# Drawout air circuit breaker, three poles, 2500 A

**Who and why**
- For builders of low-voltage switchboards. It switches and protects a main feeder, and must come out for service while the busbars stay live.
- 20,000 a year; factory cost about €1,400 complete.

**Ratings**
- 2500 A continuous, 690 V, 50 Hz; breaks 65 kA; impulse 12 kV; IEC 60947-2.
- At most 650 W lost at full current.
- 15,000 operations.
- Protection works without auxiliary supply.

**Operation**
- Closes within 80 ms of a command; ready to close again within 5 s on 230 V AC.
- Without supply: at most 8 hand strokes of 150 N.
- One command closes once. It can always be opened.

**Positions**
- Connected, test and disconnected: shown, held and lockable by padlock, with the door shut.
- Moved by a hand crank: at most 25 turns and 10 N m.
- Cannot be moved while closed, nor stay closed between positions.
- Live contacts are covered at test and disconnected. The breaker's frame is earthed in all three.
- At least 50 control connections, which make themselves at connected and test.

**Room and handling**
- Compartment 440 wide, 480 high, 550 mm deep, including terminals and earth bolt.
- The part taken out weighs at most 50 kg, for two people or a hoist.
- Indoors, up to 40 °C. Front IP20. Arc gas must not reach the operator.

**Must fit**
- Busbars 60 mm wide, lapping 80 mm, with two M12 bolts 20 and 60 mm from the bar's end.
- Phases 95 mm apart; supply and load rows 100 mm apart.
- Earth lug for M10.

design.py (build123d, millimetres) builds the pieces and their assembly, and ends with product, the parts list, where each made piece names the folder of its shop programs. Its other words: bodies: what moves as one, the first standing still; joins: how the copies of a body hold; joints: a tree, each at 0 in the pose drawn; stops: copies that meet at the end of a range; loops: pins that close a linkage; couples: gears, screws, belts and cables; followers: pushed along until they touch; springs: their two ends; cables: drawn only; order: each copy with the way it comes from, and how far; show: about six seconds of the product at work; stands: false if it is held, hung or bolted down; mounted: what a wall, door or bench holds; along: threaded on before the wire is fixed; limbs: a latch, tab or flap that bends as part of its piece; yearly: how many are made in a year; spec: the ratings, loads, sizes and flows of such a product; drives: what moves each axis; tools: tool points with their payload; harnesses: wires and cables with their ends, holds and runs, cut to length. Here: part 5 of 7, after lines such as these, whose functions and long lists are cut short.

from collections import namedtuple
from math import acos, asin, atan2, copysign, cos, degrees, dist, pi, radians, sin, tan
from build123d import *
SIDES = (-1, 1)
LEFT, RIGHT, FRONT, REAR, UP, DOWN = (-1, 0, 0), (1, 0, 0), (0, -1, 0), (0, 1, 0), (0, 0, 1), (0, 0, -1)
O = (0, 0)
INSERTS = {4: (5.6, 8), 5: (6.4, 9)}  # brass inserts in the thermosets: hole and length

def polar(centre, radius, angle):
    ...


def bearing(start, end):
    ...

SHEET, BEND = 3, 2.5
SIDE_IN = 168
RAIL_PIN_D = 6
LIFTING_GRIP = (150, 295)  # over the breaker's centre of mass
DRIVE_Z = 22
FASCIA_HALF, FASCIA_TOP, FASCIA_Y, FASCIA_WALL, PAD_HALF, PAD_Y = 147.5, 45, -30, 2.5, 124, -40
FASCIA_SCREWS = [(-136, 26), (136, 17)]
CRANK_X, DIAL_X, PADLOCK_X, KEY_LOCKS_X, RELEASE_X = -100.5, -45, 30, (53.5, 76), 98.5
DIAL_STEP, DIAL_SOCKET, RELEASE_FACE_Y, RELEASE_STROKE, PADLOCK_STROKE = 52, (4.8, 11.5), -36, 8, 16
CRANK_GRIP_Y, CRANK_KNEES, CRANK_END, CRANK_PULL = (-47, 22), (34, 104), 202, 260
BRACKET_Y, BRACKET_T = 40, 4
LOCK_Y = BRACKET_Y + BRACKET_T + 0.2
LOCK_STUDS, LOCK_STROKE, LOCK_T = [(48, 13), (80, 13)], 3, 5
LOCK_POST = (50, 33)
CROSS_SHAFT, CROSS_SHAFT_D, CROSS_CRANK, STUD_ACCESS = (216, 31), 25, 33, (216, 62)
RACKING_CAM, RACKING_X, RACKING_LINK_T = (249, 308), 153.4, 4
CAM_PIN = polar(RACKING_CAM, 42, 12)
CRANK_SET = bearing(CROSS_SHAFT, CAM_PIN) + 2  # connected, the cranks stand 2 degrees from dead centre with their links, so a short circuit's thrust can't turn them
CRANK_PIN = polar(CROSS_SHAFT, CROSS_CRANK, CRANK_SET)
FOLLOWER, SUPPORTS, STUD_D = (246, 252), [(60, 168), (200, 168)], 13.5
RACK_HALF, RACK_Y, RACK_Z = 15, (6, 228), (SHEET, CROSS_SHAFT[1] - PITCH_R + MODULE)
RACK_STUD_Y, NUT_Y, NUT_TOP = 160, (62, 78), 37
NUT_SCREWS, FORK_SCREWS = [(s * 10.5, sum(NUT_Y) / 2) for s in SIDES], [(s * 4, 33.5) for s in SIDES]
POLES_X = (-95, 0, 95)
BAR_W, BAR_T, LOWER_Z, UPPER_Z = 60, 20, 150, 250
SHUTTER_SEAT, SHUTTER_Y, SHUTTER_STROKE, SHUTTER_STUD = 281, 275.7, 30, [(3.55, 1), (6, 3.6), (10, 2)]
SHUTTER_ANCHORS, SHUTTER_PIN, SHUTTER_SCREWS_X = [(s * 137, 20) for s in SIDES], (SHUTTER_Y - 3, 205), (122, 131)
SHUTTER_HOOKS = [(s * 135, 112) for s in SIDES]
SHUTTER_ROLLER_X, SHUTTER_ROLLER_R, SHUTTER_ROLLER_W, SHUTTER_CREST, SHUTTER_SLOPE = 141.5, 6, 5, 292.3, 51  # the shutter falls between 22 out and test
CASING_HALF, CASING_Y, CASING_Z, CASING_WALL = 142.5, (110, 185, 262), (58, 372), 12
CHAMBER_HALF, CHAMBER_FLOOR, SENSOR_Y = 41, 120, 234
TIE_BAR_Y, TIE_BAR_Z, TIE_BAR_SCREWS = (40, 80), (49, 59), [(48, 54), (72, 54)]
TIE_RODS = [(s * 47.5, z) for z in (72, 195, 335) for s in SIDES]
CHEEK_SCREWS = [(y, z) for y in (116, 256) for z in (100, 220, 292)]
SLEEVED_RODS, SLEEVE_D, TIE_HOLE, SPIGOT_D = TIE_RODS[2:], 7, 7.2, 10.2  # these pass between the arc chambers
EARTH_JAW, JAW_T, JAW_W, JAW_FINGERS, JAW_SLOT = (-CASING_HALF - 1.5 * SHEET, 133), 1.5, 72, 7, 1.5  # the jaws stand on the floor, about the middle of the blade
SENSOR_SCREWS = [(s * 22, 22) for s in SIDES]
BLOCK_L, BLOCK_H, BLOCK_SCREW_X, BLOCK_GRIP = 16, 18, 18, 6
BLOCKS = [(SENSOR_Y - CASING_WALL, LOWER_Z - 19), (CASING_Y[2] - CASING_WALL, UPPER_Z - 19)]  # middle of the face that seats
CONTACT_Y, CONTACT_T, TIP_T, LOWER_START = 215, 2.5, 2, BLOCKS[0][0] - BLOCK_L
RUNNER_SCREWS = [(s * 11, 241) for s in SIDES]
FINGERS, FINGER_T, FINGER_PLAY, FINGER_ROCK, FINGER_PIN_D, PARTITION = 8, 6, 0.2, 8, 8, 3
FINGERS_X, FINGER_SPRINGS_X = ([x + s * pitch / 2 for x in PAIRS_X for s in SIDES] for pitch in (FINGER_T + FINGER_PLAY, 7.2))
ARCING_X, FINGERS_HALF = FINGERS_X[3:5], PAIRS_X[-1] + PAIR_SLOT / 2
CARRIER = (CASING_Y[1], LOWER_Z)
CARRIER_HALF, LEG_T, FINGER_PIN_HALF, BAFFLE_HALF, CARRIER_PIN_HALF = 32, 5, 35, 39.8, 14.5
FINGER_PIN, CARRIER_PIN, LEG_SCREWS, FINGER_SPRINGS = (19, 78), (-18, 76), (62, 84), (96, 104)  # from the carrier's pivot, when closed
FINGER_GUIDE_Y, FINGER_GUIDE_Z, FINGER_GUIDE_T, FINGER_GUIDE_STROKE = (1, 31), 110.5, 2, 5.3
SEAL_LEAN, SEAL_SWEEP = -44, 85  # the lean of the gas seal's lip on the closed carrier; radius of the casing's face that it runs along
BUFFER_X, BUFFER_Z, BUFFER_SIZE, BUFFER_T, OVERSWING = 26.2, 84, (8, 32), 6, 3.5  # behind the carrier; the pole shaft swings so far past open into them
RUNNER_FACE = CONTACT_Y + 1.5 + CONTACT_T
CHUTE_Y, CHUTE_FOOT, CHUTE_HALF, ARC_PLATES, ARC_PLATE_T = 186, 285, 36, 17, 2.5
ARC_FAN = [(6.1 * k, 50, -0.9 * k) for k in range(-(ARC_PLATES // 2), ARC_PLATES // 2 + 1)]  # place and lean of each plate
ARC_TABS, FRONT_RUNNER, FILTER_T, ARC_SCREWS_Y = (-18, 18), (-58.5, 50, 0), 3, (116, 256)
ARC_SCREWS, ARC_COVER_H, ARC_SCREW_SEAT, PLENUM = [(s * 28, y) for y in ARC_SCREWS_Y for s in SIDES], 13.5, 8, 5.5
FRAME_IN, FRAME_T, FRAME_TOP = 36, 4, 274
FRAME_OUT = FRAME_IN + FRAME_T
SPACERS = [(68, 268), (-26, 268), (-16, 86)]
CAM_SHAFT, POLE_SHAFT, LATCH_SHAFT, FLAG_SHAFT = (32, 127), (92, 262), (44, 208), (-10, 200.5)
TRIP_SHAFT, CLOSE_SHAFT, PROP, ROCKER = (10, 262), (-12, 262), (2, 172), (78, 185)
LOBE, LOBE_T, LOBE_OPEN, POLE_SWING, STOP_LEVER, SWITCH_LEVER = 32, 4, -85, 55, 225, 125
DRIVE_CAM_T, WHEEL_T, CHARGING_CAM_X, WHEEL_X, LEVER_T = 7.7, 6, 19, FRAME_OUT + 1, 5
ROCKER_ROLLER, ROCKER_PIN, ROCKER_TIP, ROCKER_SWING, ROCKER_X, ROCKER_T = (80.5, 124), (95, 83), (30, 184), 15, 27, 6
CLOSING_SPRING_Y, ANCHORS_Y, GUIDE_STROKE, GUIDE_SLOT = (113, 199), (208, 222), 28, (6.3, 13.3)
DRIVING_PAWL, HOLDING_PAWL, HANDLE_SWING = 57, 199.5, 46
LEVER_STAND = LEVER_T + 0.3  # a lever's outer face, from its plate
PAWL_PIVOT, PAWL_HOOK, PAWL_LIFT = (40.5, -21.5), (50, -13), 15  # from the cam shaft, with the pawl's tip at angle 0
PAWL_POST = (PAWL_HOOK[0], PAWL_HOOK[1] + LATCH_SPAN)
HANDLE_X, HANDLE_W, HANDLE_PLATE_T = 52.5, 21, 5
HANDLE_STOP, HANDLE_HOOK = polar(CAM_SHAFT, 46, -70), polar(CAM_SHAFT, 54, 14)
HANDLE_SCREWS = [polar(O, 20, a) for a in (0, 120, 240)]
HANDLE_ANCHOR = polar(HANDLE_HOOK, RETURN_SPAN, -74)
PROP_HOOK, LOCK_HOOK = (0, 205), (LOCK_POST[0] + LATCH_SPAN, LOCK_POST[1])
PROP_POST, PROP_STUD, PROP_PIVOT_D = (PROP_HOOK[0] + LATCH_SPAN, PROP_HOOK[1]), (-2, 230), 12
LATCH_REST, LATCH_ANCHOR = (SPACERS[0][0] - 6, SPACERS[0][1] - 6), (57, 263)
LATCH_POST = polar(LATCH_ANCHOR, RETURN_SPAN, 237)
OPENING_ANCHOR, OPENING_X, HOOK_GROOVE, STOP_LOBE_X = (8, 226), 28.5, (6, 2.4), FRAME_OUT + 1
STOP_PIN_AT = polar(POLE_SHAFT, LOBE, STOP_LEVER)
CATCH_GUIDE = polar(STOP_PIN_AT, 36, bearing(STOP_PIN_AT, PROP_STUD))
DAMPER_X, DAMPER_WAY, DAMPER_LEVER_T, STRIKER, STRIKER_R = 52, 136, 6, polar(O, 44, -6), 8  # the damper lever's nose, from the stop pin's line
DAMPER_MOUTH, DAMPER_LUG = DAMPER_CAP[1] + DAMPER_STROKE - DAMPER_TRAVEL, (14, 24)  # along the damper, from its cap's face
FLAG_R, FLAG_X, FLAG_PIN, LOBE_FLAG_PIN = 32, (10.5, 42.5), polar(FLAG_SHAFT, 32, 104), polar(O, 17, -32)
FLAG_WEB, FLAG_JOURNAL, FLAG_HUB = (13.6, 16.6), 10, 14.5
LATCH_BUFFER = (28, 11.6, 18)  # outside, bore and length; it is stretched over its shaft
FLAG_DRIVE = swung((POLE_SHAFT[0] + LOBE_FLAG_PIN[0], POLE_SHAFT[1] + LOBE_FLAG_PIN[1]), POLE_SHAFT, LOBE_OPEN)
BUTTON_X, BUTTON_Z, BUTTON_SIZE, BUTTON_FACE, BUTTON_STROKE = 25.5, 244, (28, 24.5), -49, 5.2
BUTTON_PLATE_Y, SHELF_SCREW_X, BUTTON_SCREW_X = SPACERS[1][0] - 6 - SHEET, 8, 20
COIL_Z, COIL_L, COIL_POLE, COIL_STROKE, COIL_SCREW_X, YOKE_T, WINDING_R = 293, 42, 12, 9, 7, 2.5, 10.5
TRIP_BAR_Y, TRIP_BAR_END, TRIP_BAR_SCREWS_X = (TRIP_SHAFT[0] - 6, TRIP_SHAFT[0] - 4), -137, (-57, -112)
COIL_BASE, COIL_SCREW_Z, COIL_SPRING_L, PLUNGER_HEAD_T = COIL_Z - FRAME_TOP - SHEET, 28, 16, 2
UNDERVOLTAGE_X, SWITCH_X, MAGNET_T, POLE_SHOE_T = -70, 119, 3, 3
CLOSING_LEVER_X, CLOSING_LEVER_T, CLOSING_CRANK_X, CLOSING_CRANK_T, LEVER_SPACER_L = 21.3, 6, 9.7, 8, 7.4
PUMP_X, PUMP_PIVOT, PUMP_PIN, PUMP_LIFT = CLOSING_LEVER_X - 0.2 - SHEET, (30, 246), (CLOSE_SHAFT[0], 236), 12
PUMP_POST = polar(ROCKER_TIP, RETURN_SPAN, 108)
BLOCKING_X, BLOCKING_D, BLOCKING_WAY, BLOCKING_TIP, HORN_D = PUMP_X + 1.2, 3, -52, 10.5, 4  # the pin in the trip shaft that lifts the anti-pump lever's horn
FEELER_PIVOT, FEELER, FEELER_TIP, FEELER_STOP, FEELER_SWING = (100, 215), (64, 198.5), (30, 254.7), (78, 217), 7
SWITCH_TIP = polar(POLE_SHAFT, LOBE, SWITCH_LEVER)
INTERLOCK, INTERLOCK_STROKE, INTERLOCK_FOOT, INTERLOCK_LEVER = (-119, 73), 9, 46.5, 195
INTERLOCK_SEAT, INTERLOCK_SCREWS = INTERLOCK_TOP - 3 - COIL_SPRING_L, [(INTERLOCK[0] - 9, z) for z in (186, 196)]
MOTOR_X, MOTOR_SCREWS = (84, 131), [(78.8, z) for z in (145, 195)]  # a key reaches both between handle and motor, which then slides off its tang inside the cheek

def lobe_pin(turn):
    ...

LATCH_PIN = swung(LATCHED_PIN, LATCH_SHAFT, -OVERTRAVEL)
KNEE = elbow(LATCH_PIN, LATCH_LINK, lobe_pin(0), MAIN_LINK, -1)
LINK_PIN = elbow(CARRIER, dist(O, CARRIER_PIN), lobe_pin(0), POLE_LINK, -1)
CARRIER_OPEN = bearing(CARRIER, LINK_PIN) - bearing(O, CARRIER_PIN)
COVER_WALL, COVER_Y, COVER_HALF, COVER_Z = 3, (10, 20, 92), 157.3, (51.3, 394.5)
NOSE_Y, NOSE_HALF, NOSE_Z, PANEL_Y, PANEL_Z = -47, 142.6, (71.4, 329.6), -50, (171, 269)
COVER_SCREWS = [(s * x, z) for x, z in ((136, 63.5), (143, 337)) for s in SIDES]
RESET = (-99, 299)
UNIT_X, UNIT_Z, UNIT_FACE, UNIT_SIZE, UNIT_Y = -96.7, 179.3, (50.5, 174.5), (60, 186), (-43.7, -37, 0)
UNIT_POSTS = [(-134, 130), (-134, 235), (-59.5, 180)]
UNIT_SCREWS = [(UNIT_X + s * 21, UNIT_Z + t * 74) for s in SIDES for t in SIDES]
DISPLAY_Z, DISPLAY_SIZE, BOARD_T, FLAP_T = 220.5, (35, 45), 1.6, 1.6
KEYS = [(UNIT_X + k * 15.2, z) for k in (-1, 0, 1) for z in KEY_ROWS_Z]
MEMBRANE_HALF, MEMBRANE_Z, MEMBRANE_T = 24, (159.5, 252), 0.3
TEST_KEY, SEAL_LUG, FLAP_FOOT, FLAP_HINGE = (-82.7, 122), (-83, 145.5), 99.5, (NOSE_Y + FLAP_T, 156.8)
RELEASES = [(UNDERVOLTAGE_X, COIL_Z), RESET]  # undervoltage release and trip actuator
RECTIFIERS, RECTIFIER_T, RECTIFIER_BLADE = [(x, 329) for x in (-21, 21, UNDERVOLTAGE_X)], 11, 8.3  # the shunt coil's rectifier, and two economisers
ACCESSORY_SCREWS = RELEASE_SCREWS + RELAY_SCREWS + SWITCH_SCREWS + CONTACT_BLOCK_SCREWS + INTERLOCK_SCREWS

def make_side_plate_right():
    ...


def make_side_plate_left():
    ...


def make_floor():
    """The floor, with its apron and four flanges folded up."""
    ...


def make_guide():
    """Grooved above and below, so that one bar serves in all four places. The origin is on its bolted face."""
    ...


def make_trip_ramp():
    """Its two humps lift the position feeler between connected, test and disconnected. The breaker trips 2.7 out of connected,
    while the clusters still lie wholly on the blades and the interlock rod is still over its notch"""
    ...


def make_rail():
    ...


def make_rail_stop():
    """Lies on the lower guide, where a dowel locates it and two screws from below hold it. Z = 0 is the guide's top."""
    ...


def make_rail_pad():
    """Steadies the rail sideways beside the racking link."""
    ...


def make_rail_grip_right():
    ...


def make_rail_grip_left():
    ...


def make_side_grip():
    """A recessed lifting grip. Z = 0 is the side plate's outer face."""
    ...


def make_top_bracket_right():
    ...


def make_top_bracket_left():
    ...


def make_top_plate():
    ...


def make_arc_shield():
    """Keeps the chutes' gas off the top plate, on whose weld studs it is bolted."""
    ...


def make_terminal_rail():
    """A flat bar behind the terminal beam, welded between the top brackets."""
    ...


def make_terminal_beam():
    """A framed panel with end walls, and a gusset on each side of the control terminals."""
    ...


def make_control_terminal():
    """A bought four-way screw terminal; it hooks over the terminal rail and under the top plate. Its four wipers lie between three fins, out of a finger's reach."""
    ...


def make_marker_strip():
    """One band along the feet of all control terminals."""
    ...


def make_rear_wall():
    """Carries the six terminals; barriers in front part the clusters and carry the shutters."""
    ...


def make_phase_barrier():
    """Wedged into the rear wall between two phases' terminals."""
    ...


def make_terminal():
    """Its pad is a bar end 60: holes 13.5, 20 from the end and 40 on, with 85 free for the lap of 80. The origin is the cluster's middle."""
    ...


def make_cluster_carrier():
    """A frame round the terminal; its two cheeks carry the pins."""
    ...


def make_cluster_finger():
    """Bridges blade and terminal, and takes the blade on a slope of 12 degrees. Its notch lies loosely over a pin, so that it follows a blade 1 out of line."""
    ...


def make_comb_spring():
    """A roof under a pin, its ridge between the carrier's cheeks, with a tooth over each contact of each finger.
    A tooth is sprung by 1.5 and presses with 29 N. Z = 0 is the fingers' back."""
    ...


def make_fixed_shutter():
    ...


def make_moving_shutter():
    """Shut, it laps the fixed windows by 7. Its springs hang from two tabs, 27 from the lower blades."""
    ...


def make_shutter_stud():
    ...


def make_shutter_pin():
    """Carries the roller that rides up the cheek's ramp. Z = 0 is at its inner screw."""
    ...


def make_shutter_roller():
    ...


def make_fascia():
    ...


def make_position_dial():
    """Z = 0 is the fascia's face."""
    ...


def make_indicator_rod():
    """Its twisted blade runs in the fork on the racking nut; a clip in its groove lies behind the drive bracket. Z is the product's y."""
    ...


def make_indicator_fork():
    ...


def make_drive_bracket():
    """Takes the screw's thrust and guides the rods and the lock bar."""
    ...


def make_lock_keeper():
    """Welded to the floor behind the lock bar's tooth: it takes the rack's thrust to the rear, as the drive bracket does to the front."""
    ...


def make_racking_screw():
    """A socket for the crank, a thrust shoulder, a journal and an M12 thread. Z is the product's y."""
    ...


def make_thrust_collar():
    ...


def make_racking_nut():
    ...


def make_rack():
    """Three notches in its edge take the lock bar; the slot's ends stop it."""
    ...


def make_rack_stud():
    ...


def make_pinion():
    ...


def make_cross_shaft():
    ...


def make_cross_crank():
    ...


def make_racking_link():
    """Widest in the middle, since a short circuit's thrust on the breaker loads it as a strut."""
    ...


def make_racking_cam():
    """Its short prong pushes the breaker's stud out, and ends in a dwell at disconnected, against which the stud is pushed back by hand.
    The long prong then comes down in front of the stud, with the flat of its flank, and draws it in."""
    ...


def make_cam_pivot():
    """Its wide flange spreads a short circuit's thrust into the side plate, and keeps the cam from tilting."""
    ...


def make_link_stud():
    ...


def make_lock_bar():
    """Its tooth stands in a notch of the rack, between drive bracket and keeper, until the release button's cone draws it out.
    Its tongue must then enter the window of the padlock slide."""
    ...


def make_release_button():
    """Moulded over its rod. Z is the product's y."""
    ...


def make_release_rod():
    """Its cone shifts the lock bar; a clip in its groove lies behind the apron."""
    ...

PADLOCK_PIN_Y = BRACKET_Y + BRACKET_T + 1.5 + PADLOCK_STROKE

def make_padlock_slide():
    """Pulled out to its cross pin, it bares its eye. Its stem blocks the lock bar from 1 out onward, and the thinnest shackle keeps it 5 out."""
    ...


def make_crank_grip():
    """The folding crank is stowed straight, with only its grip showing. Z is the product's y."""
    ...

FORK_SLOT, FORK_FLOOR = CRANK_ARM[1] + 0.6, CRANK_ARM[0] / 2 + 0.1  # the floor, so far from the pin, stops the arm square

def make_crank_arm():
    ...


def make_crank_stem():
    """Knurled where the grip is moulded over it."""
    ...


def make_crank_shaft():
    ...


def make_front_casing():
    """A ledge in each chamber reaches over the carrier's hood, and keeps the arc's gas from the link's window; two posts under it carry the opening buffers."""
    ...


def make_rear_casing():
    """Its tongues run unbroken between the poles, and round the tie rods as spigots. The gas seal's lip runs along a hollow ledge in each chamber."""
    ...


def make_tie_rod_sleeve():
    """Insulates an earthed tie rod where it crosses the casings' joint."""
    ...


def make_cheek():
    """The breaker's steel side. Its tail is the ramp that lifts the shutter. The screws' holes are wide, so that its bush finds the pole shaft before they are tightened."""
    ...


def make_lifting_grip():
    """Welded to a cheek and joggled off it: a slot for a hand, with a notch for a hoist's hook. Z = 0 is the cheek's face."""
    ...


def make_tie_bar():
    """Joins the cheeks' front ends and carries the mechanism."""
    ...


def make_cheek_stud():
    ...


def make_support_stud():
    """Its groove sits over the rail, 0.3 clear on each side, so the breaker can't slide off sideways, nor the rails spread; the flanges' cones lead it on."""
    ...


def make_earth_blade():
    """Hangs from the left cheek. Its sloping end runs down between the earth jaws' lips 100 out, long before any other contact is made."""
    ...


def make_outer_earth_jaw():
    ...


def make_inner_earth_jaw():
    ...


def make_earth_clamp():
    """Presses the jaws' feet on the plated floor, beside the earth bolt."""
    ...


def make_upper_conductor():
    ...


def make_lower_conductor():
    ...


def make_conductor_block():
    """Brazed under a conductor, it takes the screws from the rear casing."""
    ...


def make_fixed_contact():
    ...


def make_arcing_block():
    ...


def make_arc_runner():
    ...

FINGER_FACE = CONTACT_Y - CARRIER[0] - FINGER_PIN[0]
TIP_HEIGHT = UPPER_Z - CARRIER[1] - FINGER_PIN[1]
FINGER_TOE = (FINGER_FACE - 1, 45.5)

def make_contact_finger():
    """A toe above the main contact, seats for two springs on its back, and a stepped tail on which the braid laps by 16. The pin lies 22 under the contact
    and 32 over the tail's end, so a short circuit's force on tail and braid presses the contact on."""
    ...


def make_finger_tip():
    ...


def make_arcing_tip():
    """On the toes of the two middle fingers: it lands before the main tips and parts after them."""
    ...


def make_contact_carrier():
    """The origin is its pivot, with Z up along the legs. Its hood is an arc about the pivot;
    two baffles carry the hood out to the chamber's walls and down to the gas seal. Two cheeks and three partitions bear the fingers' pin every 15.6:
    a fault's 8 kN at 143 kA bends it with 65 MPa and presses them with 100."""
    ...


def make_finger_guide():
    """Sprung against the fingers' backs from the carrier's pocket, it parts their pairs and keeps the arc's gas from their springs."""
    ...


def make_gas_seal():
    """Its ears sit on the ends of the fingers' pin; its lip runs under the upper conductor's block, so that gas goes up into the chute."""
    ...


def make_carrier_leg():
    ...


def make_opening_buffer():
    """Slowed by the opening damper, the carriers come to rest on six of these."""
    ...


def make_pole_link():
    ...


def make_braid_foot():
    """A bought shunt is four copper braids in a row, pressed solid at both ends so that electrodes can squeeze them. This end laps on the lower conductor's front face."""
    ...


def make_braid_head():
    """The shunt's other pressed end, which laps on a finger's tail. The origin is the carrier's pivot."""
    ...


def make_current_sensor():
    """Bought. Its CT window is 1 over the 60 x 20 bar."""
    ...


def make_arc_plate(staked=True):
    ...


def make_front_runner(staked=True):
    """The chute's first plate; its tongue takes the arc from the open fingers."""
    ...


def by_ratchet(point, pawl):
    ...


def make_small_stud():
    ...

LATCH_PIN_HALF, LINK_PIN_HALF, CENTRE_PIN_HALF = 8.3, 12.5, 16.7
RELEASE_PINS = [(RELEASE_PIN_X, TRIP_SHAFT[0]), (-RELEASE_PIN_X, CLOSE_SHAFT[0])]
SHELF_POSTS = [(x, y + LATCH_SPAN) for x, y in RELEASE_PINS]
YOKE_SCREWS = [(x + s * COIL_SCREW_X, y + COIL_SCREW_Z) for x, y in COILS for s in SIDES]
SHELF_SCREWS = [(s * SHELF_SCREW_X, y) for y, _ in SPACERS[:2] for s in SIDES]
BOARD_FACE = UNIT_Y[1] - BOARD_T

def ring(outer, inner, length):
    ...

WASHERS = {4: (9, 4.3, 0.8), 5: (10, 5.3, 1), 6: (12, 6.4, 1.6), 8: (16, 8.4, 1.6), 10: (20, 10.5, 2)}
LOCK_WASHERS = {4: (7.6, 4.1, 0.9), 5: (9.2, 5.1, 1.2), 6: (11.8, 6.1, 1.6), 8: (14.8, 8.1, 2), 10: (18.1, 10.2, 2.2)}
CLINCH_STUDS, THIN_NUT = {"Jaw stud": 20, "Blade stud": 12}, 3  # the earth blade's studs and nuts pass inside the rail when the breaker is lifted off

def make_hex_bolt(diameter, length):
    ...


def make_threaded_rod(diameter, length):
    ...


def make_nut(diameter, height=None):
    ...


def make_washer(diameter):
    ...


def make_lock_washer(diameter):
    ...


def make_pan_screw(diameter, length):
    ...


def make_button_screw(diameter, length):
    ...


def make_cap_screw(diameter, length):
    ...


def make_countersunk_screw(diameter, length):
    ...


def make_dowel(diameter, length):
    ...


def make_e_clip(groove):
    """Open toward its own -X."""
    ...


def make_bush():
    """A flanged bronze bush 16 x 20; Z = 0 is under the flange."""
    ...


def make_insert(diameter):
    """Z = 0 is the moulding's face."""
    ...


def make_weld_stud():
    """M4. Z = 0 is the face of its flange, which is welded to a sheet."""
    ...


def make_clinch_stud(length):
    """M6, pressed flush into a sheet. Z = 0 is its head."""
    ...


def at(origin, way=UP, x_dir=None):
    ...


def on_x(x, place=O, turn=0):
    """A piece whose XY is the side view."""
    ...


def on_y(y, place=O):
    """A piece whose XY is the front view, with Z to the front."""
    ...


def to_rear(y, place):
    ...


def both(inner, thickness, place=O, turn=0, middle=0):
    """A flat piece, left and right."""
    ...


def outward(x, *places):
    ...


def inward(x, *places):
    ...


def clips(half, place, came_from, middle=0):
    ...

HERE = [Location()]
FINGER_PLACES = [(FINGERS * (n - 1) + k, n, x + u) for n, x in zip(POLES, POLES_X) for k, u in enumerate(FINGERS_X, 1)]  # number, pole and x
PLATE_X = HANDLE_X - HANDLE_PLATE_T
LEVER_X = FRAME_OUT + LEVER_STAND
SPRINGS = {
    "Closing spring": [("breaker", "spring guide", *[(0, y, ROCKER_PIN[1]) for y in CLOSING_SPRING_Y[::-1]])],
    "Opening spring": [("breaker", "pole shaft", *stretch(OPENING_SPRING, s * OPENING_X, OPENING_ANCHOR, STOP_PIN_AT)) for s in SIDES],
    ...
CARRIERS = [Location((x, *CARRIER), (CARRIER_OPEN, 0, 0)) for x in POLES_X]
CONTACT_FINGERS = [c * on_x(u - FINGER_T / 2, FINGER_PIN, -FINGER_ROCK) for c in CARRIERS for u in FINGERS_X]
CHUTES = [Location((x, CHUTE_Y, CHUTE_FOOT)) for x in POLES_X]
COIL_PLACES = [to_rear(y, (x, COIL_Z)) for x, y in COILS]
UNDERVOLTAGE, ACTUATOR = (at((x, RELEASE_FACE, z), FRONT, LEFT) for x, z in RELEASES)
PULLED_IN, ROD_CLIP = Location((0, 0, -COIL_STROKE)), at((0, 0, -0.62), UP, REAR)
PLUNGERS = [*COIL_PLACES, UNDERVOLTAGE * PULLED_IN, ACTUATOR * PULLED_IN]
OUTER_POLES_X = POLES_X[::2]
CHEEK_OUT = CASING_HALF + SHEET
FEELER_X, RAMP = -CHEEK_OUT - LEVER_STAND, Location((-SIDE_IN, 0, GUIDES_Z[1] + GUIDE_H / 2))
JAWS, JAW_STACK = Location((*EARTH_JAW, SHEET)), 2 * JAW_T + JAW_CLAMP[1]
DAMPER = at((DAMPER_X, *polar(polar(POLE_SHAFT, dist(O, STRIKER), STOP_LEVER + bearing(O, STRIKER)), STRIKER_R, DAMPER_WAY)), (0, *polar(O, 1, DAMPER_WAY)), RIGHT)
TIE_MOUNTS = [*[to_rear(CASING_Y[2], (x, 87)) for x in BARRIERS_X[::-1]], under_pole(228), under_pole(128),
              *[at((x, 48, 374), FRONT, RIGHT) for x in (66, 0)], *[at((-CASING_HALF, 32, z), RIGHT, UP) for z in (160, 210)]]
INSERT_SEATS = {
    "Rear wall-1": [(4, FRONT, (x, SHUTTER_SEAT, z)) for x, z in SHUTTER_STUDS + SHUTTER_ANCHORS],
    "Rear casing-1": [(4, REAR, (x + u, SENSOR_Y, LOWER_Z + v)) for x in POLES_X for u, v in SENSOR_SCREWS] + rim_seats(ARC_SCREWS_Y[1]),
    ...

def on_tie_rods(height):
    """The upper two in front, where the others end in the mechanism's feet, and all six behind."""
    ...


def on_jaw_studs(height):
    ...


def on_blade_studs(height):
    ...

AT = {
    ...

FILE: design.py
    # racking drive
    "Fascia screw": [on_y(-FASCIA_WALL, p) for p in FASCIA_SCREWS],
    "Position dial": [on_y(PAD_Y, (DIAL_X, DRIVE_Z))],
    "Indicator rod": [to_rear(0, (DIAL_X, DRIVE_Z)) * Rot(0, 0, DIAL_STEP)],
    "Indicator fork": [on_y(NUT_Y[1] + 1.5)],
    "Fork screw": [to_rear(NUT_Y[1] + 1.5, p) for p in FORK_SCREWS],
    "Racking screw": [to_rear(0, (0, DRIVE_Z))],
    "Thrust collar": [to_rear(LOCK_Y, (0, DRIVE_Z))],
    "Collar pin": [on_x(-9, (LOCK_Y + 5, DRIVE_Z))],
    "Nut screw": [at((*p, NUT_TOP)) for p in NUT_SCREWS],
    "Rack stud": [at((0, RACK_STUD_Y, 0))],
    "Pinion": [on_x(-10, CROSS_SHAFT)],
    "Cross shaft": [on_x(0, CROSS_SHAFT)],
    "Cross crank": both(RACKING_X, 5, CROSS_SHAFT, CRANK_SET - 90),
    "Racking link": both(RACKING_X - RACKING_LINK_T - 0.3, RACKING_LINK_T, CRANK_PIN, bearing(CRANK_PIN, CAM_PIN)),
    "Link stud": inward(RACKING_X, CRANK_PIN, CAM_PIN),
    "Racking cam": both(RACKING_X, 5, RACKING_CAM),
    "Cam pivot": inward(SIDE_IN, RACKING_CAM),
    "Clip 12": inward(RACKING_X - 0.22, RACKING_CAM),
    "Bush": outward(SIDE_IN, CROSS_SHAFT) + outward(CASING_HALF, POLE_SHAFT),
    "Lock keeper": [Location((RACK_HALF + 1, LOCK_Y + LOCK_T + 0.5, SHEET))],
    "Lock bar": [on_y(LOCK_Y + LOCK_T)],
    "Small stud": [*[at((-FLAG_WEB[1], *p), LEFT) for p in (FLAG_PIN, FLAG_DRIVE)], at((CLOSING_LEVER_X, *PUMP_PIVOT), LEFT)],
    **{name: [to_rear(0, (RELEASE_X, DRIVE_Z))] for name in ("Release button", "Release rod")},
    "Padlock slide": [on_x(PADLOCK_X - 2.5, (0, DRIVE_Z))],
    "Padlock pin": [at((PADLOCK_X, PADLOCK_PIN_Y, DRIVE_Z - 8))],
    **{name: [to_rear(0, (CRANK_X, DRIVE_Z))] for name in ("Crank grip", "Crank stem", "Crank shaft")},
    "Crank arm": [on_x(CRANK_X - FORK_SLOT / 2, (CRANK_KNEES[0], DRIVE_Z))],
    "Wave washer": [on_x(CRANK_X + FORK_SLOT / 2 - 0.55, (y, DRIVE_Z)) for y in CRANK_KNEES],
    "Crank pin": [on_x(CRANK_X - 5, (y, DRIVE_Z)) for y in CRANK_KNEES],
    # casings and poles
    "Front casing": HERE, "Rear casing": HERE,
    "Tie rod": [to_rear(CASING_Y[2] + 8.5, p) for p in TIE_RODS],
    "Tie rod sleeve": [on_y(CASING_Y[2], p) for p in SLEEVED_RODS],
    "Tie nut": on_tie_rods(1.6),
    "Tie bar": HERE,
    "Cheek": both(CASING_HALF, SHEET),
    "Cheek stud": outward(CASING_HALF, FOLLOWER),
    "Support stud": outward(CASING_HALF, *SUPPORTS),
    "Lifting grip": [at((s * CHEEK_OUT, *LIFTING_GRIP), (s, 0, 0), (0, s, 0)) for s in SIDES],
    "Cheek screw": outward(CHEEK_OUT, *CHEEK_SCREWS, *TIE_BAR_SCREWS),
    "Earth blade": [on_x(-CHEEK_OUT - SHEET)],
    "Outer earth jaw": [JAWS], "Inner earth jaw": [JAWS],
    "Earth clamp": [JAWS * Location((0, 0, 2 * JAW_T))],
    "Jaw stud": on_jaw_studs(-SHEET), "Blade stud": on_blade_studs(-SHEET),
    "Stud washer": on_jaw_studs(JAW_STACK) + on_blade_studs(SHEET),
    "Jaw nut": on_jaw_studs(JAW_STACK + LOCK_WASHERS[6][2]), "Blade nut": on_blade_studs(SHEET + LOCK_WASHERS[6][2]),
    **{f"Insert M{d}": [at(mouth, way) for seats in INSERT_SEATS.values() for size, way, mouth in seats if size == d] for d in INSERTS},
    "Upper conductor": [Location((x, 0, UPPER_Z)) for x in POLES_X],
    "Lower conductor": [Location((x, 0, LOWER_Z)) for x in POLES_X],
    "Conductor block": [Location((x, *p)) for x in POLES_X for p in BLOCKS],
    **{name: [to_rear(y + BLOCK_GRIP + height, (x + s * BLOCK_SCREW_X, z)) for x in POLES_X for y, z in BLOCKS for s in SIDES]
       for name, height in (("Conductor washer", 0), ("Conductor screw", WASHERS[6][2]))},
    "Fixed contact": [on_y(CONTACT_Y + CONTACT_T, (x, UPPER_Z)) for x in POLES_X],
    "Arc runner": [Location((x, 0, UPPER_Z)) for x in POLES_X],
    "Runner screw": [at((x + u, y, UPPER_Z + BAR_T / 2 + SHEET)) for x in POLES_X for u, y in RUNNER_SCREWS],
    "Contact carrier": CARRIERS,
    "Carrier leg": [c * at((s * CARRIER_HALF, 0, 0), (s, 0, 0), (0, s, 0)) for c in CARRIERS for s in SIDES],
    "Leg screw": [c * p for c in CARRIERS for p in outward(CARRIER_HALF + LEG_T, *[(0, z) for z in LEG_SCREWS])],
    "Finger pin": [c * on_x(-FINGER_PIN_HALF, FINGER_PIN) for c in CARRIERS],
    "Finger guide": [c * Location((0, 0, FINGER_GUIDE_Z)) for c in CARRIERS],
    "Gas seal": [c * Location((0, *FINGER_PIN), (SEAL_LEAN, 0, 0)) for c in CARRIERS],
    "Contact finger": CONTACT_FINGERS,
    "Arcing tip": [f * at((*FINGER_TOE, FINGER_T / 2), RIGHT, REAR) for f, u in zip(CONTACT_FINGERS, 3 * FINGERS_X) if u in ARCING_X],
    "Arcing block": [on_y(RUNNER_FACE, (x, UPPER_Z + 22.5)) for x in POLES_X],
    "Finger tip": [f * at((FINGER_FACE - TIP_T, TIP_HEIGHT, FINGER_T / 2), RIGHT, REAR) for f in CONTACT_FINGERS],
    "Opening buffer": [c * on_y(-7, (s * BUFFER_X, BUFFER_Z)) for c in CARRIERS for s in SIDES],
    "Braid foot": [on_x(x - FINGER_T / 2) for _, _, x in FINGER_PLACES],
    "Braid head": [on_x(x - FINGER_T / 2, CARRIER, CARRIER_OPEN) for _, _, x in FINGER_PLACES],
    "Pole link": [on_x(x, lobe_pin(0), bearing(lobe_pin(0), LINK_PIN)) for x in POLES_X],
    "Current sensor": [to_rear(SENSOR_Y, (x, LOWER_Z)) for x in POLES_X],
    "Sensor screw": [to_rear(SENSOR_Y + 22, (x + u, LOWER_Z + v)) for x in POLES_X for u, v in SENSOR_SCREWS],
    "Arc plate": [c * Location((0, y, z), (90 + lean, 0, 0)) for c in CHUTES for y, z, lean in ARC_FAN],
    "Front runner": [c * Location((0, *FRONT_RUNNER[:2]), (90, 0, 0)) for c in CHUTES],
    "Arc filter": [Location((x, CHUTE_Y, CASING_Z[1] - FILTER_T)) for x in POLES_X],
    "Chute wall": [c * p for c in CHUTES for p in both(CHUTE_HALF, SHEET)],
    "Arc cover": [Location((x, 0, CASING_Z[1])) for x in POLES_X],
    "Arc cover screw": [at((x + u, y, CASING_Z[1] + ARC_SCREW_SEAT)) for x in POLES_X for u, y in ARC_SCREWS],
    # mechanism
    "Mechanism plate": both(FRAME_IN, FRAME_T),
    "Mechanism foot": [on_y(CASING_Y[0], p) for p in TIE_RODS[:4]],
    "Spacer": [Location((0, *p)) for p in SPACERS],
    "Spacer screw": outward(FRAME_OUT, *SPACERS),
    **{name: inward(FRAME_OUT, CAM_SHAFT) for name in ("Bearing housing", "Cam bearing")},
    "Trip bearing": inward(FRAME_OUT, TRIP_SHAFT),
    "Cam shaft": [on_x(0, CAM_SHAFT)],
    "Drive cam": [on_x(-DRIVE_CAM_T / 2, CAM_SHAFT)],
    "Cam spacer": [on_x(-CHARGING_CAM_X, CAM_SHAFT)],
    "Flag cam": [on_x(0, CAM_SHAFT)],
    "Charging cam": both(CHARGING_CAM_X, WHEEL_T, CAM_SHAFT),
    "Cam collar": outward(CHARGING_CAM_X + WHEEL_T, CAM_SHAFT),
    "Ratchet": [on_x(WHEEL_X, CAM_SHAFT)],
    "Stop wheel": [on_x(-WHEEL_X - WHEEL_T, CAM_SHAFT)],
    "Pawl": [on_x(x, by_ratchet(PAWL_PIVOT, a), a) for x, a in ((LEVER_X - LEVER_T, HOLDING_PAWL), (PLATE_X - LEVER_STAND, DRIVING_PAWL))],
    "Pawl stud": [on_x(FRAME_OUT, by_ratchet(PAWL_PIVOT, HOLDING_PAWL)), at((PLATE_X, *by_ratchet(PAWL_PIVOT, DRIVING_PAWL)), LEFT),
                  *[at((-CHEEK_OUT, *p), LEFT) for p in (FEELER_PIVOT, FEELER_STOP)], at((-LEVER_X, *PROP_STUD), LEFT), *[to_rear(BRACKET_Y + BRACKET_T, p) for p in LOCK_STUDS]],
    "Spring post": [to_rear(LOCK_Y + LOCK_T, LOCK_HOOK), at((-LEVER_X, *PROP_HOOK), LEFT), on_x(LEVER_X, by_ratchet(PAWL_HOOK, HOLDING_PAWL)),
                    on_x(HANDLE_X, by_ratchet(PAWL_POST, DRIVING_PAWL)), at((PLATE_X, *HANDLE_HOOK), LEFT), *[at((*p, FRAME_TOP), DOWN) for p in SHELF_POSTS],
                    *[on_y(SHUTTER_Y, p) for p in SHUTTER_HOOKS], on_x(4, LATCH_POST), at((PUMP_X, *PUMP_POST), LEFT)],
    "Tall spring post": [to_rear(BRACKET_Y + BRACKET_T, LOCK_POST), at((-FRAME_OUT, *PROP_POST), LEFT), on_x(FRAME_OUT, by_ratchet(PAWL_POST, HOLDING_PAWL)),
                         on_x(HANDLE_X - LEVER_STAND, by_ratchet(PAWL_HOOK, DRIVING_PAWL)), on_x(FRAME_OUT, HANDLE_ANCHOR), at((-FRAME_OUT, *CATCH_GUIDE), LEFT)],
    "Lifter post": [at((ROCKER_X, *ROCKER_TIP), LEFT)],
    "Long spring post": [at((FRAME_IN, *LATCH_ANCHOR), LEFT)],
    "Closing prop": [on_x(-LEVER_X, PROP)],
    "Prop pivot": [at((-FRAME_IN, *PROP), LEFT)],
    "Trip latch": [on_x(-4, LATCH_SHAFT)],
    "Latch shaft": [on_x(0, LATCH_SHAFT)],
    "Trip shaft": [on_x(0, TRIP_SHAFT)],
    "Closing shaft": [on_x(0, CLOSE_SHAFT)],
    "Release pin": [at((*p, TRIP_SHAFT[1] - 8)) for p in RELEASE_PINS],
    "Blocking pin": [at((BLOCKING_X, *polar(TRIP_SHAFT, BLOCKING_TIP, BLOCKING_WAY)), (0, *polar(O, -1, BLOCKING_WAY)))],
    "Trip bar": HERE,
    "Trip bar screw": [on_y(TRIP_BAR_Y[0], (x, TRIP_SHAFT[1])) for x in TRIP_BAR_SCREWS_X],
    "Position feeler": [on_x(FEELER_X, FEELER_PIVOT)],
    "Feeler pin": [at((FEELER_X + LEVER_T, *FEELER), LEFT)],
    "Lifting pin": [on_x(FEELER_X, FEELER_TIP)],
    "Closing lever": [on_x(CLOSING_LEVER_X, CLOSE_SHAFT)],
    "Lever spacer": both(CLOSING_LEVER_T / 2 + 0.1, LEVER_SPACER_L, CLOSE_SHAFT, middle=CLOSING_LEVER_X + CLOSING_LEVER_T / 2),
    "Closing crank": [on_x(CLOSING_CRANK_X - CLOSING_CRANK_T / 2, CLOSE_SHAFT)],
    "Closing crank pin": [at((PUMP_X + SHEET, *PUMP_PIN), LEFT), at((CLOSING_CRANK_X, CLOSE_SHAFT[0], CLOSE_SHAFT[1] - 4.4))],
    "Anti-pump lever": [on_x(PUMP_X, PUMP_PIVOT)],
    "Clip 8": [at((RELEASE_X, SHEET + 0.02, DRIVE_Z), REAR, UP), *[on_x(x, p, 90) for p in (TRIP_SHAFT, CLOSE_SHAFT) for x in (FRAME_IN - 1.18, FRAME_OUT + 0.17)]],
    "Latch link": both(4.2, 4, LATCH_PIN, bearing(LATCH_PIN, KNEE)),
    "Main link": both(8.4, 4, KNEE, bearing(KNEE, lobe_pin(0))),
    "Knee roller": [on_x(-4, KNEE)],
    "Latch pin": [on_x(0, LATCH_PIN)],
    "Centre pin": [on_x(0, lobe_pin(0))],
    "Carrier pin": [on_x(x, LINK_PIN) for x in POLES_X],
    "Link pin": [*[on_x(x, lobe_pin(0)) for x in OUTER_POLES_X], on_x(0, KNEE)],
    "Clip 6": [*[c for x in POLES_X for c in clips(CARRIER_PIN_HALF, LINK_PIN, 180, x)], *[c for x in OUTER_POLES_X for c in clips(LINK_PIN_HALF, lobe_pin(0), 180, x)],
               *clips(CENTRE_PIN_HALF, lobe_pin(0), 60), *clips(LINK_PIN_HALF, KNEE, 0), *clips(LATCH_PIN_HALF, LATCH_PIN, 200)],
    "Pole shaft": [on_x(0, POLE_SHAFT)],
    "Lobe": [*both(12.6, LOBE_T, POLE_SHAFT, LOBE_OPEN), *both(STOP_LOBE_X, LOBE_T, POLE_SHAFT, STOP_LEVER), *both(POLES_X[2] - 12.4, LOBE_T, POLE_SHAFT, LOBE_OPEN),
             *both(POLES_X[2] + 8.4, LOBE_T, POLE_SHAFT, LOBE_OPEN), on_x(SWITCH_X - 2, POLE_SHAFT, SWITCH_LEVER), on_x(INTERLOCK[0] - 2, POLE_SHAFT, INTERLOCK_LEVER)],
    **{name: [Location((*INTERLOCK, 0))] for name in ("Interlock rod", "Interlock cap")},
    "Damper lever": [on_x(DAMPER_X - DAMPER_LEVER_T / 2, POLE_SHAFT, STOP_LEVER)],
    "Opening damper": [DAMPER], "Damper rod": [DAMPER],
    **{name: [DAMPER * Location((0, 0, along))] for name, along in zip(("Damper lug", "Damper nut"), DAMPER_LUG)},
    "Interlock bracket": HERE,
    "Interlock plate": [on_x(INTERLOCK[0] - BRACKET_T / 2)],
    "Stop pin": inward(STOP_LOBE_X + LOBE_T, STOP_PIN_AT),
    "Anchor pin": inward(FRAME_OUT, OPENING_ANCHOR),
    "Handle stop": [on_x(FRAME_IN, HANDLE_STOP)],
    "Closing interlock": [on_x(-LEVER_X - 0.2 - SHEET, STOP_PIN_AT, bearing(STOP_PIN_AT, PROP_STUD))],
    "Rocker": both(ROCKER_X, ROCKER_T, ROCKER),
    "Rocker pin": [on_x(0, ROCKER_PIN)],
    "Rocker stud": inward(FRAME_OUT, ROCKER),
    "Rocker roller": inward(ROCKER_X - 0.2, ROCKER_ROLLER),
    "Roller stud": inward(ROCKER_X, ROCKER_ROLLER),
    "Spring guide": [on_x(-3, (0, ROCKER_PIN[1]))],
    "Spring seat": [on_y(CLOSING_SPRING_Y[0], (0, ROCKER_PIN[1]))],
    "Spring anchor": HERE,
    "Guide pin": [on_x(-FRAME_OUT, (y, ROCKER_PIN[1])) for y in ANCHORS_Y],
    "Handle plate": [on_x(PLATE_X, CAM_SHAFT)],
    "Handle": [on_x(HANDLE_X, CAM_SHAFT)],
    "Handle screw": [on_x(HANDLE_X + HANDLE_W - 6, CAM_SHAFT) * Pos(*p) for p in HANDLE_SCREWS],
    "Clip 9": [on_x(x, CAM_SHAFT, 90) for x in (HANDLE_X + HANDLE_W + 0.22, -WHEEL_X - WHEEL_T - 1.32)] + [on_x(-LEVER_X - 1.32, PROP, 90)],
    **{name: [on_x(0, FLAG_SHAFT)] for name in ("Flag shaft", "State flag", "Charge flag")},
    "Latch buffer": [on_x(-LATCH_BUFFER[2] / 2, FLAG_SHAFT)],
    "Flag link": [on_x(-19.8, FLAG_PIN, bearing(FLAG_PIN, FLAG_DRIVE))],
    "Button plate": [on_y(BUTTON_PLATE_Y + SHEET)],
    **{f"{name} {kind}": [to_rear(BUTTON_FACE, (s * BUTTON_X, BUTTON_Z))] for s, name in zip(SIDES, ("Open", "Close")) for kind in ("button", "stem")},
    "Clip 4": [at((s * BUTTON_X, BUTTON_PLATE_Y + SHEET + 0.02, BUTTON_Z), REAR, UP) for s in SIDES]
    + [at((*INTERLOCK, INTERLOCK_SEAT - BRACKET_T - 0.72), UP, FRONT), at((DIAL_X, LOCK_Y + 0.02, DRIVE_Z), REAR, UP)]
    + clips(SHUTTER_ROLLER_X + SHUTTER_ROLLER_W + 0.2, SHUTTER_PIN, 90),
    "Coil shelf": [Location((0, 0, FRAME_TOP))],
    "Shelf screw": [*[at((*p, FRAME_TOP + SHEET)) for p in SHELF_SCREWS], *[on_y(BUTTON_PLATE_Y, (s * BUTTON_SCREW_X, SPACERS[1][1])) for s in SIDES]],
    **{name: [*COIL_PLACES, UNDERVOLTAGE, ACTUATOR] for name in ("Coil yoke", "Coil bobbin")},
    **{name: [*COIL_PLACES, UNDERVOLTAGE] for name in ("Coil winding", "Coil pole")},
    "Coil plunger": PLUNGERS[:3],
    "Coil rod": PLUNGERS,
    "Clip 3": [p * ROD_CLIP for p in PLUNGERS],
    "Yoke screw": [at((*p, FRAME_TOP), DOWN) for p in YOKE_SCREWS],
    "Gear motor": HERE, "Auxiliary switch": HERE, "Anti-pump relay": HERE, "Control contact block": HERE,
    "Gear motor output": [on_x(80, CAM_SHAFT)],
    "Motor screw": [on_y(CASING_Y[0] - 4, p) for p in MOTOR_SCREWS],
    "Release bracket": [Location((x, CASING_Y[0], z)) for x, z in RELEASES],

    "Release screw": [unit * at((s * COIL_SCREW_X, -COIL_BASE - BRACKET_T, COIL_SCREW_Z), FRONT) for unit in (UNDERVOLTAGE, ACTUATOR) for s in SIDES],
    "Actuator winding": [ACTUATOR], "Actuator pole": [ACTUATOR], "Actuator plunger": PLUNGERS[3:], "Reset rod": PLUNGERS[3:],
    "Holding magnet": [ACTUATOR * Location((0, 0, COIL_POLE - POLE_SHOE_T - MAGNET_T))],
    "Pole shoe": [ACTUATOR * Location((0, 0, COIL_POLE - POLE_SHOE_T))],
    "Reset button": [to_rear(NOSE_Y - 1.75, RESET)],
    "Switch plunger": [at((SWITCH_X, SWITCH_TIP[0], SWITCH_TIP[1] + 9))],
    "Accessory screw": [on_y(CASING_Y[0] - 4, p) for p in ACCESSORY_SCREWS],
    "Rectifier": [on_y(CASING_Y[0], p) for p in RECTIFIERS[:1]],
    "Economiser": [on_y(CASING_Y[0], p) for p in RECTIFIERS[1:]],
    "Rectifier screw": [on_y(CASING_Y[0] - RECTIFIER_T, p) for p in RECTIFIERS],
    "Tie mount": TIE_MOUNTS,
    # cover and trip unit
    "Front cover": HERE, "Trip unit front": HERE, "Trip unit case": HERE,
    "Flag window": [at((s * BUTTON_X, PANEL_Y + 4, FLAG_SHAFT[1]), FRONT, (s, 0, 0)) for s in SIDES],
    "Cover post": [on_y(CASING_Y[0], p) for p in COVER_SCREWS],
    "Cover screw": [on_y(COVER_Y[1] - COVER_WALL, p) for p in COVER_SCREWS],
    "Trip unit post": [on_y(CASING_Y[0], p) for p in UNIT_POSTS],
    "Trip unit screw": [on_y(UNIT_Y[2] - 3, p) for p in UNIT_POSTS],
    "Trip board": [on_y(UNIT_Y[1], (UNIT_X, UNIT_Z))],
    "Board screw": [to_rear(UNIT_Y[1] + 2.7, p) for p in UNIT_SCREWS],
    "Display": [on_y(BOARD_FACE, (UNIT_X, DISPLAY_Z))],
    "Keypad": [on_y(NOSE_Y + MEMBRANE_T)],
    "Key switch": [on_y(BOARD_FACE, key) for key in KEYS],
    "Test key": [on_y(BOARD_FACE, TEST_KEY)],
    "Trip unit flap": [Location((UNIT_X, *FLAP_HINGE))],
    "Flap pin": both(13, 12, FLAP_HINGE, middle=UNIT_X),
    **{name: [at(start, Vector(end) - Vector(start), *across) for _, _, start, end, *across in fitted] for name, fitted in SPRINGS.items()},
}


def placed(name, piece):
    return [place * piece for place in AT[name]]


if __name__ == "__main__":
    assembly = Compound(children=[
        *placed("Floor", make_floor()),  # Floor
        *placed("Side plate left", make_side_plate_left()),  # Side plate left
        *placed("Side plate right", make_side_plate_right()),  # Side plate right
        *placed("Top bracket left", make_top_bracket_left()),  # Top bracket left
        *placed("Top bracket right", make_top_bracket_right()),  # Top bracket right
        *placed("Terminal beam", make_terminal_beam()),  # Terminal beam
        *placed("Rear wall", make_rear_wall()),  # Rear wall
        *placed("Phase barrier", make_phase_barrier()),  # Phase barrier
        *placed("Rail grip left", make_rail_grip_left()),  # Rail grip left
        *placed("Rail grip right", make_rail_grip_right()),  # Rail grip right
        *placed("Fascia", make_fascia()),  # Fascia
        *placed("Drive bracket", make_drive_bracket()),  # Drive bracket
        *placed("Racking nut", make_racking_nut()),  # Racking nut
        *placed("Rack", make_rack()),  # Rack
        *placed("Guide", make_guide()),  # Guide
        *placed("Trip ramp", make_trip_ramp()),  # Trip ramp
        *placed("Ramp screw", make_pan_screw(3, 8)),  # Ramp screw
        *placed("Rail", make_rail()),  # Rail
        *placed("Rail pin", make_dowel(RAIL_PIN_D, 12)),  # Rail pin
        *placed("Rail stop", make_rail_stop()),  # Rail stop
        *placed("Rail stop screw", make_cap_screw(4, 20)),  # Rail stop screw
        *placed("Rail stop pin", make_dowel(2.5, 10)),  # Rail stop pin
        *placed("Rail pad", make_rail_pad()),  # Rail pad
        *placed("Rail grip screw", make_pan_screw(2.9, 9.5)),  # Rail grip screw
        *placed("Side grip", make_side_grip()),  # Side grip
        *placed("Washer M5", make_washer(5)),  # Washer M5
        *placed("Lock washer M5", make_lock_washer(5)),  # Lock washer M5
        *placed("Bolt M5", make_hex_bolt(5, 12)),  # Bolt M5
        *placed("Washer M6", make_washer(6)),  # Washer M6
        *placed("Lock washer M6", make_lock_washer(6)),  # Lock washer M6
        *placed("Bolt M6", make_hex_bolt(6, 12)),  # Bolt M6
        *placed("Washer M8", make_washer(8)),  # Washer M8
        *placed("Lock washer M8", make_lock_washer(8)),  # Lock washer M8
        *placed("Pivot bolt", make_hex_bolt(8, 16)),  # Pivot bolt
        *placed("Wall nut", make_nut(8)),  # Wall nut
        *placed("Wall bolt", make_hex_bolt(8, 30)),  # Wall bolt
        *placed("Earth bolt", make_hex_bolt(10, 40)),  # Earth bolt
        *placed("Washer M10", make_washer(10)),  # Washer M10
        *placed("Lock washer M10", make_lock_washer(10)),  # Lock washer M10
        *placed("Earth nut", make_nut(10)),  # Earth nut
        *placed("Top plate", make_top_plate()),  # Top plate
        *placed("Arc shield", make_arc_shield()),  # Arc shield
        *placed("Shield stud", make_weld_stud()),  # Shield stud
        *placed("Washer M4", make_washer(4)),  # Washer M4
        *placed("Lock washer M4", make_lock_washer(4)),  # Lock washer M4
        *placed("Shield nut", make_nut(4)),  # Shield nut
        *placed("Top screw", make_button_screw(3, 6)),  # Top screw
        *placed("Terminal rail", make_terminal_rail()),  # Terminal rail
        *placed("Beam screw", make_pan_screw(4, 8)),  # Beam screw
        *placed("Control terminal", make_control_terminal()),  # Control terminal
        *placed("Marker strip", make_marker_strip()),  # Marker strip
        *placed("Terminal", make_terminal()),  # Terminal
        *placed("Cluster carrier", make_cluster_carrier()),  # Cluster carrier
        *placed("Cluster finger", make_cluster_finger()),  # Cluster finger
        *placed("Cluster pin", make_dowel(6, 70)),  # Cluster pin
        *placed("Comb spring", make_comb_spring()),  # Comb spring
        *placed("Cluster screw", make_pan_screw(5, 25)),  # Cluster screw
        *placed("Fixed shutter", make_fixed_shutter()),  # Fixed shutter
        *placed("Moving shutter", make_moving_shutter()),  # Moving shutter
        *placed("Shutter stud", make_shutter_stud()),  # Shutter stud
        *placed("Anchor nut", make_nut(4)),  # Anchor nut
        *placed("Anchor screw", make_pan_screw(4, 16)),  # Anchor screw
        *placed("Shutter pin", make_shutter_pin()),  # Shutter pin
        *placed("Shutter roller", make_shutter_roller()),  # Shutter roller
        *placed("Shutter screw", make_countersunk_screw(3, 8)),  # Shutter screw
        *placed("Fascia screw", make_pan_screw(5, 10)),  # Fascia screw
        *placed("Position dial", make_position_dial()),  # Position dial
        *placed("Indicator rod", make_indicator_rod()),  # Indicator rod
        *placed("Indicator fork", make_indicator_fork()),  # Indicator fork
        *placed("Fork screw", make_pan_screw(3, 8)),  # Fork screw
        *placed("Racking screw", make_racking_screw()),  # Racking screw
        *placed("Thrust collar", make_thrust_collar()),  # Thrust collar
        *placed("Collar pin", make_dowel(4, 18)),  # Collar pin
        *placed("Nut screw", make_cap_screw(5, 30)),  # Nut screw
        *placed("Rack stud", make_rack_stud()),  # Rack stud
        *placed("Pinion", make_pinion()),  # Pinion
        *placed("Cross shaft", make_cross_shaft()),  # Cross shaft
        *placed("Cross crank", make_cross_crank()),  # Cross crank
        *placed("Racking link", make_racking_link()),  # Racking link
        *placed("Link stud", make_link_stud()),  # Link stud
        *placed("Racking cam", make_racking_cam()),  # Racking cam
        *placed("Cam pivot", make_cam_pivot()),  # Cam pivot
        *placed("Clip 12", make_e_clip(12)),  # Clip 12
        *placed("Bush", make_bush()),  # Bush
        *placed("Lock bar", make_lock_bar()),  # Lock bar
        *placed("Lock keeper", make_lock_keeper()),  # Lock keeper
        *placed("Small stud", make_small_stud()),  # Small stud
        *placed("Release button", make_release_button()),  # Release button
        *placed("Release rod", make_release_rod()),  # Release rod
        *placed("Padlock slide", make_padlock_slide()),  # Padlock slide
        *placed("Padlock pin", make_dowel(3, 16)),  # Padlock pin
        *placed("Crank grip", make_crank_grip()),  # Crank grip
        *placed("Crank stem", make_crank_stem()),  # Crank stem
        *placed("Crank arm", make_crank_arm()),  # Crank arm
        *placed("Crank shaft", make_crank_shaft()),  # Crank shaft
        *placed("Crank pin", make_dowel(4, 10)),  # Crank pin
        *placed("Wave washer", ring(9, 4.3, 0.5)),  # Wave washer
        *placed("Front casing", make_front_casing()),  # Front casing
        *placed("Rear casing", make_rear_casing()),  # Rear casing
        *placed("Insert M4", make_insert(4)),  # Insert M4
        *placed("Insert M5", make_insert(5)),  # Insert M5
        *placed("Tie rod", make_threaded_rod(6, 175)),  # Tie rod
        *placed("Tie nut", make_nut(6)),  # Tie nut
        *placed("Tie rod sleeve", make_tie_rod_sleeve()),  # Tie rod sleeve
        *placed("Tie bar", make_tie_bar()),  # Tie bar
        *placed("Cheek", make_cheek()),  # Cheek
        *placed("Cheek stud", make_cheek_stud()),  # Cheek stud
        *placed("Support stud", make_support_stud()),  # Support stud
        *placed("Lifting grip", make_lifting_grip()),  # Lifting grip
        *placed("Cheek screw", make_button_screw(5, 12)),  # Cheek screw
        *placed("Earth blade", make_earth_blade()),  # Earth blade
        *placed("Outer earth jaw", make_outer_earth_jaw()),  # Outer earth jaw
        *placed("Inner earth jaw", make_inner_earth_jaw()),  # Inner earth jaw
        *placed("Earth clamp", make_earth_clamp()),  # Earth clamp
        *placed("Jaw stud", make_clinch_stud(CLINCH_STUDS["Jaw stud"])),  # Jaw stud
        *placed("Blade stud", make_clinch_stud(CLINCH_STUDS["Blade stud"])),  # Blade stud
        *placed("Stud washer", make_lock_washer(6)),  # Stud washer
        *placed("Jaw nut", make_nut(6)),  # Jaw nut
        *placed("Blade nut", make_nut(6, THIN_NUT)),  # Blade nut
        *placed("Upper conductor", make_upper_conductor()),  # Upper conductor
        *placed("Lower conductor", make_lower_conductor()),  # Lower conductor
        *placed("Conductor block", make_conductor_block()),  # Conductor block
        *placed("Conductor washer", make_washer(6)),  # Conductor washer
        *placed("Conductor screw", make_button_screw(6, 20)),  # Conductor screw
        *placed("Fixed contact", make_fixed_contact()),  # Fixed contact
        *placed("Arc runner", make_arc_runner()),  # Arc runner
        *placed("Arcing block", make_arcing_block()),  # Arcing block
        *placed("Runner screw", make_button_screw(5, 12)),  # Runner screw
        *placed("Contact carrier", make_contact_carrier()),  # Contact carrier
        *placed("Carrier leg", make_carrier_leg()),  # Carrier leg
        *placed("Leg screw", make_button_screw(5, 16)),  # Leg screw
        *placed("Finger pin", make_dowel(FINGER_PIN_D, 2 * FINGER_PIN_HALF)),  # Finger pin
        *placed("Finger guide", make_finger_guide()),  # Finger guide
        *placed("Gas seal", make_gas_seal()),  # Gas seal
        *placed("Opening buffer", make_opening_buffer()),  # Opening buffer
        *placed("Contact finger", make_contact_finger()),  # Contact finger
        *placed("Finger tip", make_finger_tip()),  # Finger tip
        *placed("Arcing tip", make_arcing_tip()),  # Arcing tip
        *placed("Braid foot", make_braid_foot()),  # Braid foot
        *placed("Braid head", make_braid_head()),  # Braid head
        *placed("Pole link", make_pole_link()),  # Pole link
        *placed("Current sensor", make_current_sensor()),  # Current sensor
        *placed("Sensor screw", make_pan_screw(4, 30)),  # Sensor screw
        *placed("Arc plate", make_arc_plate()),  # Arc plate
        *placed("Front runner", make_front_runner()),  # Front runner
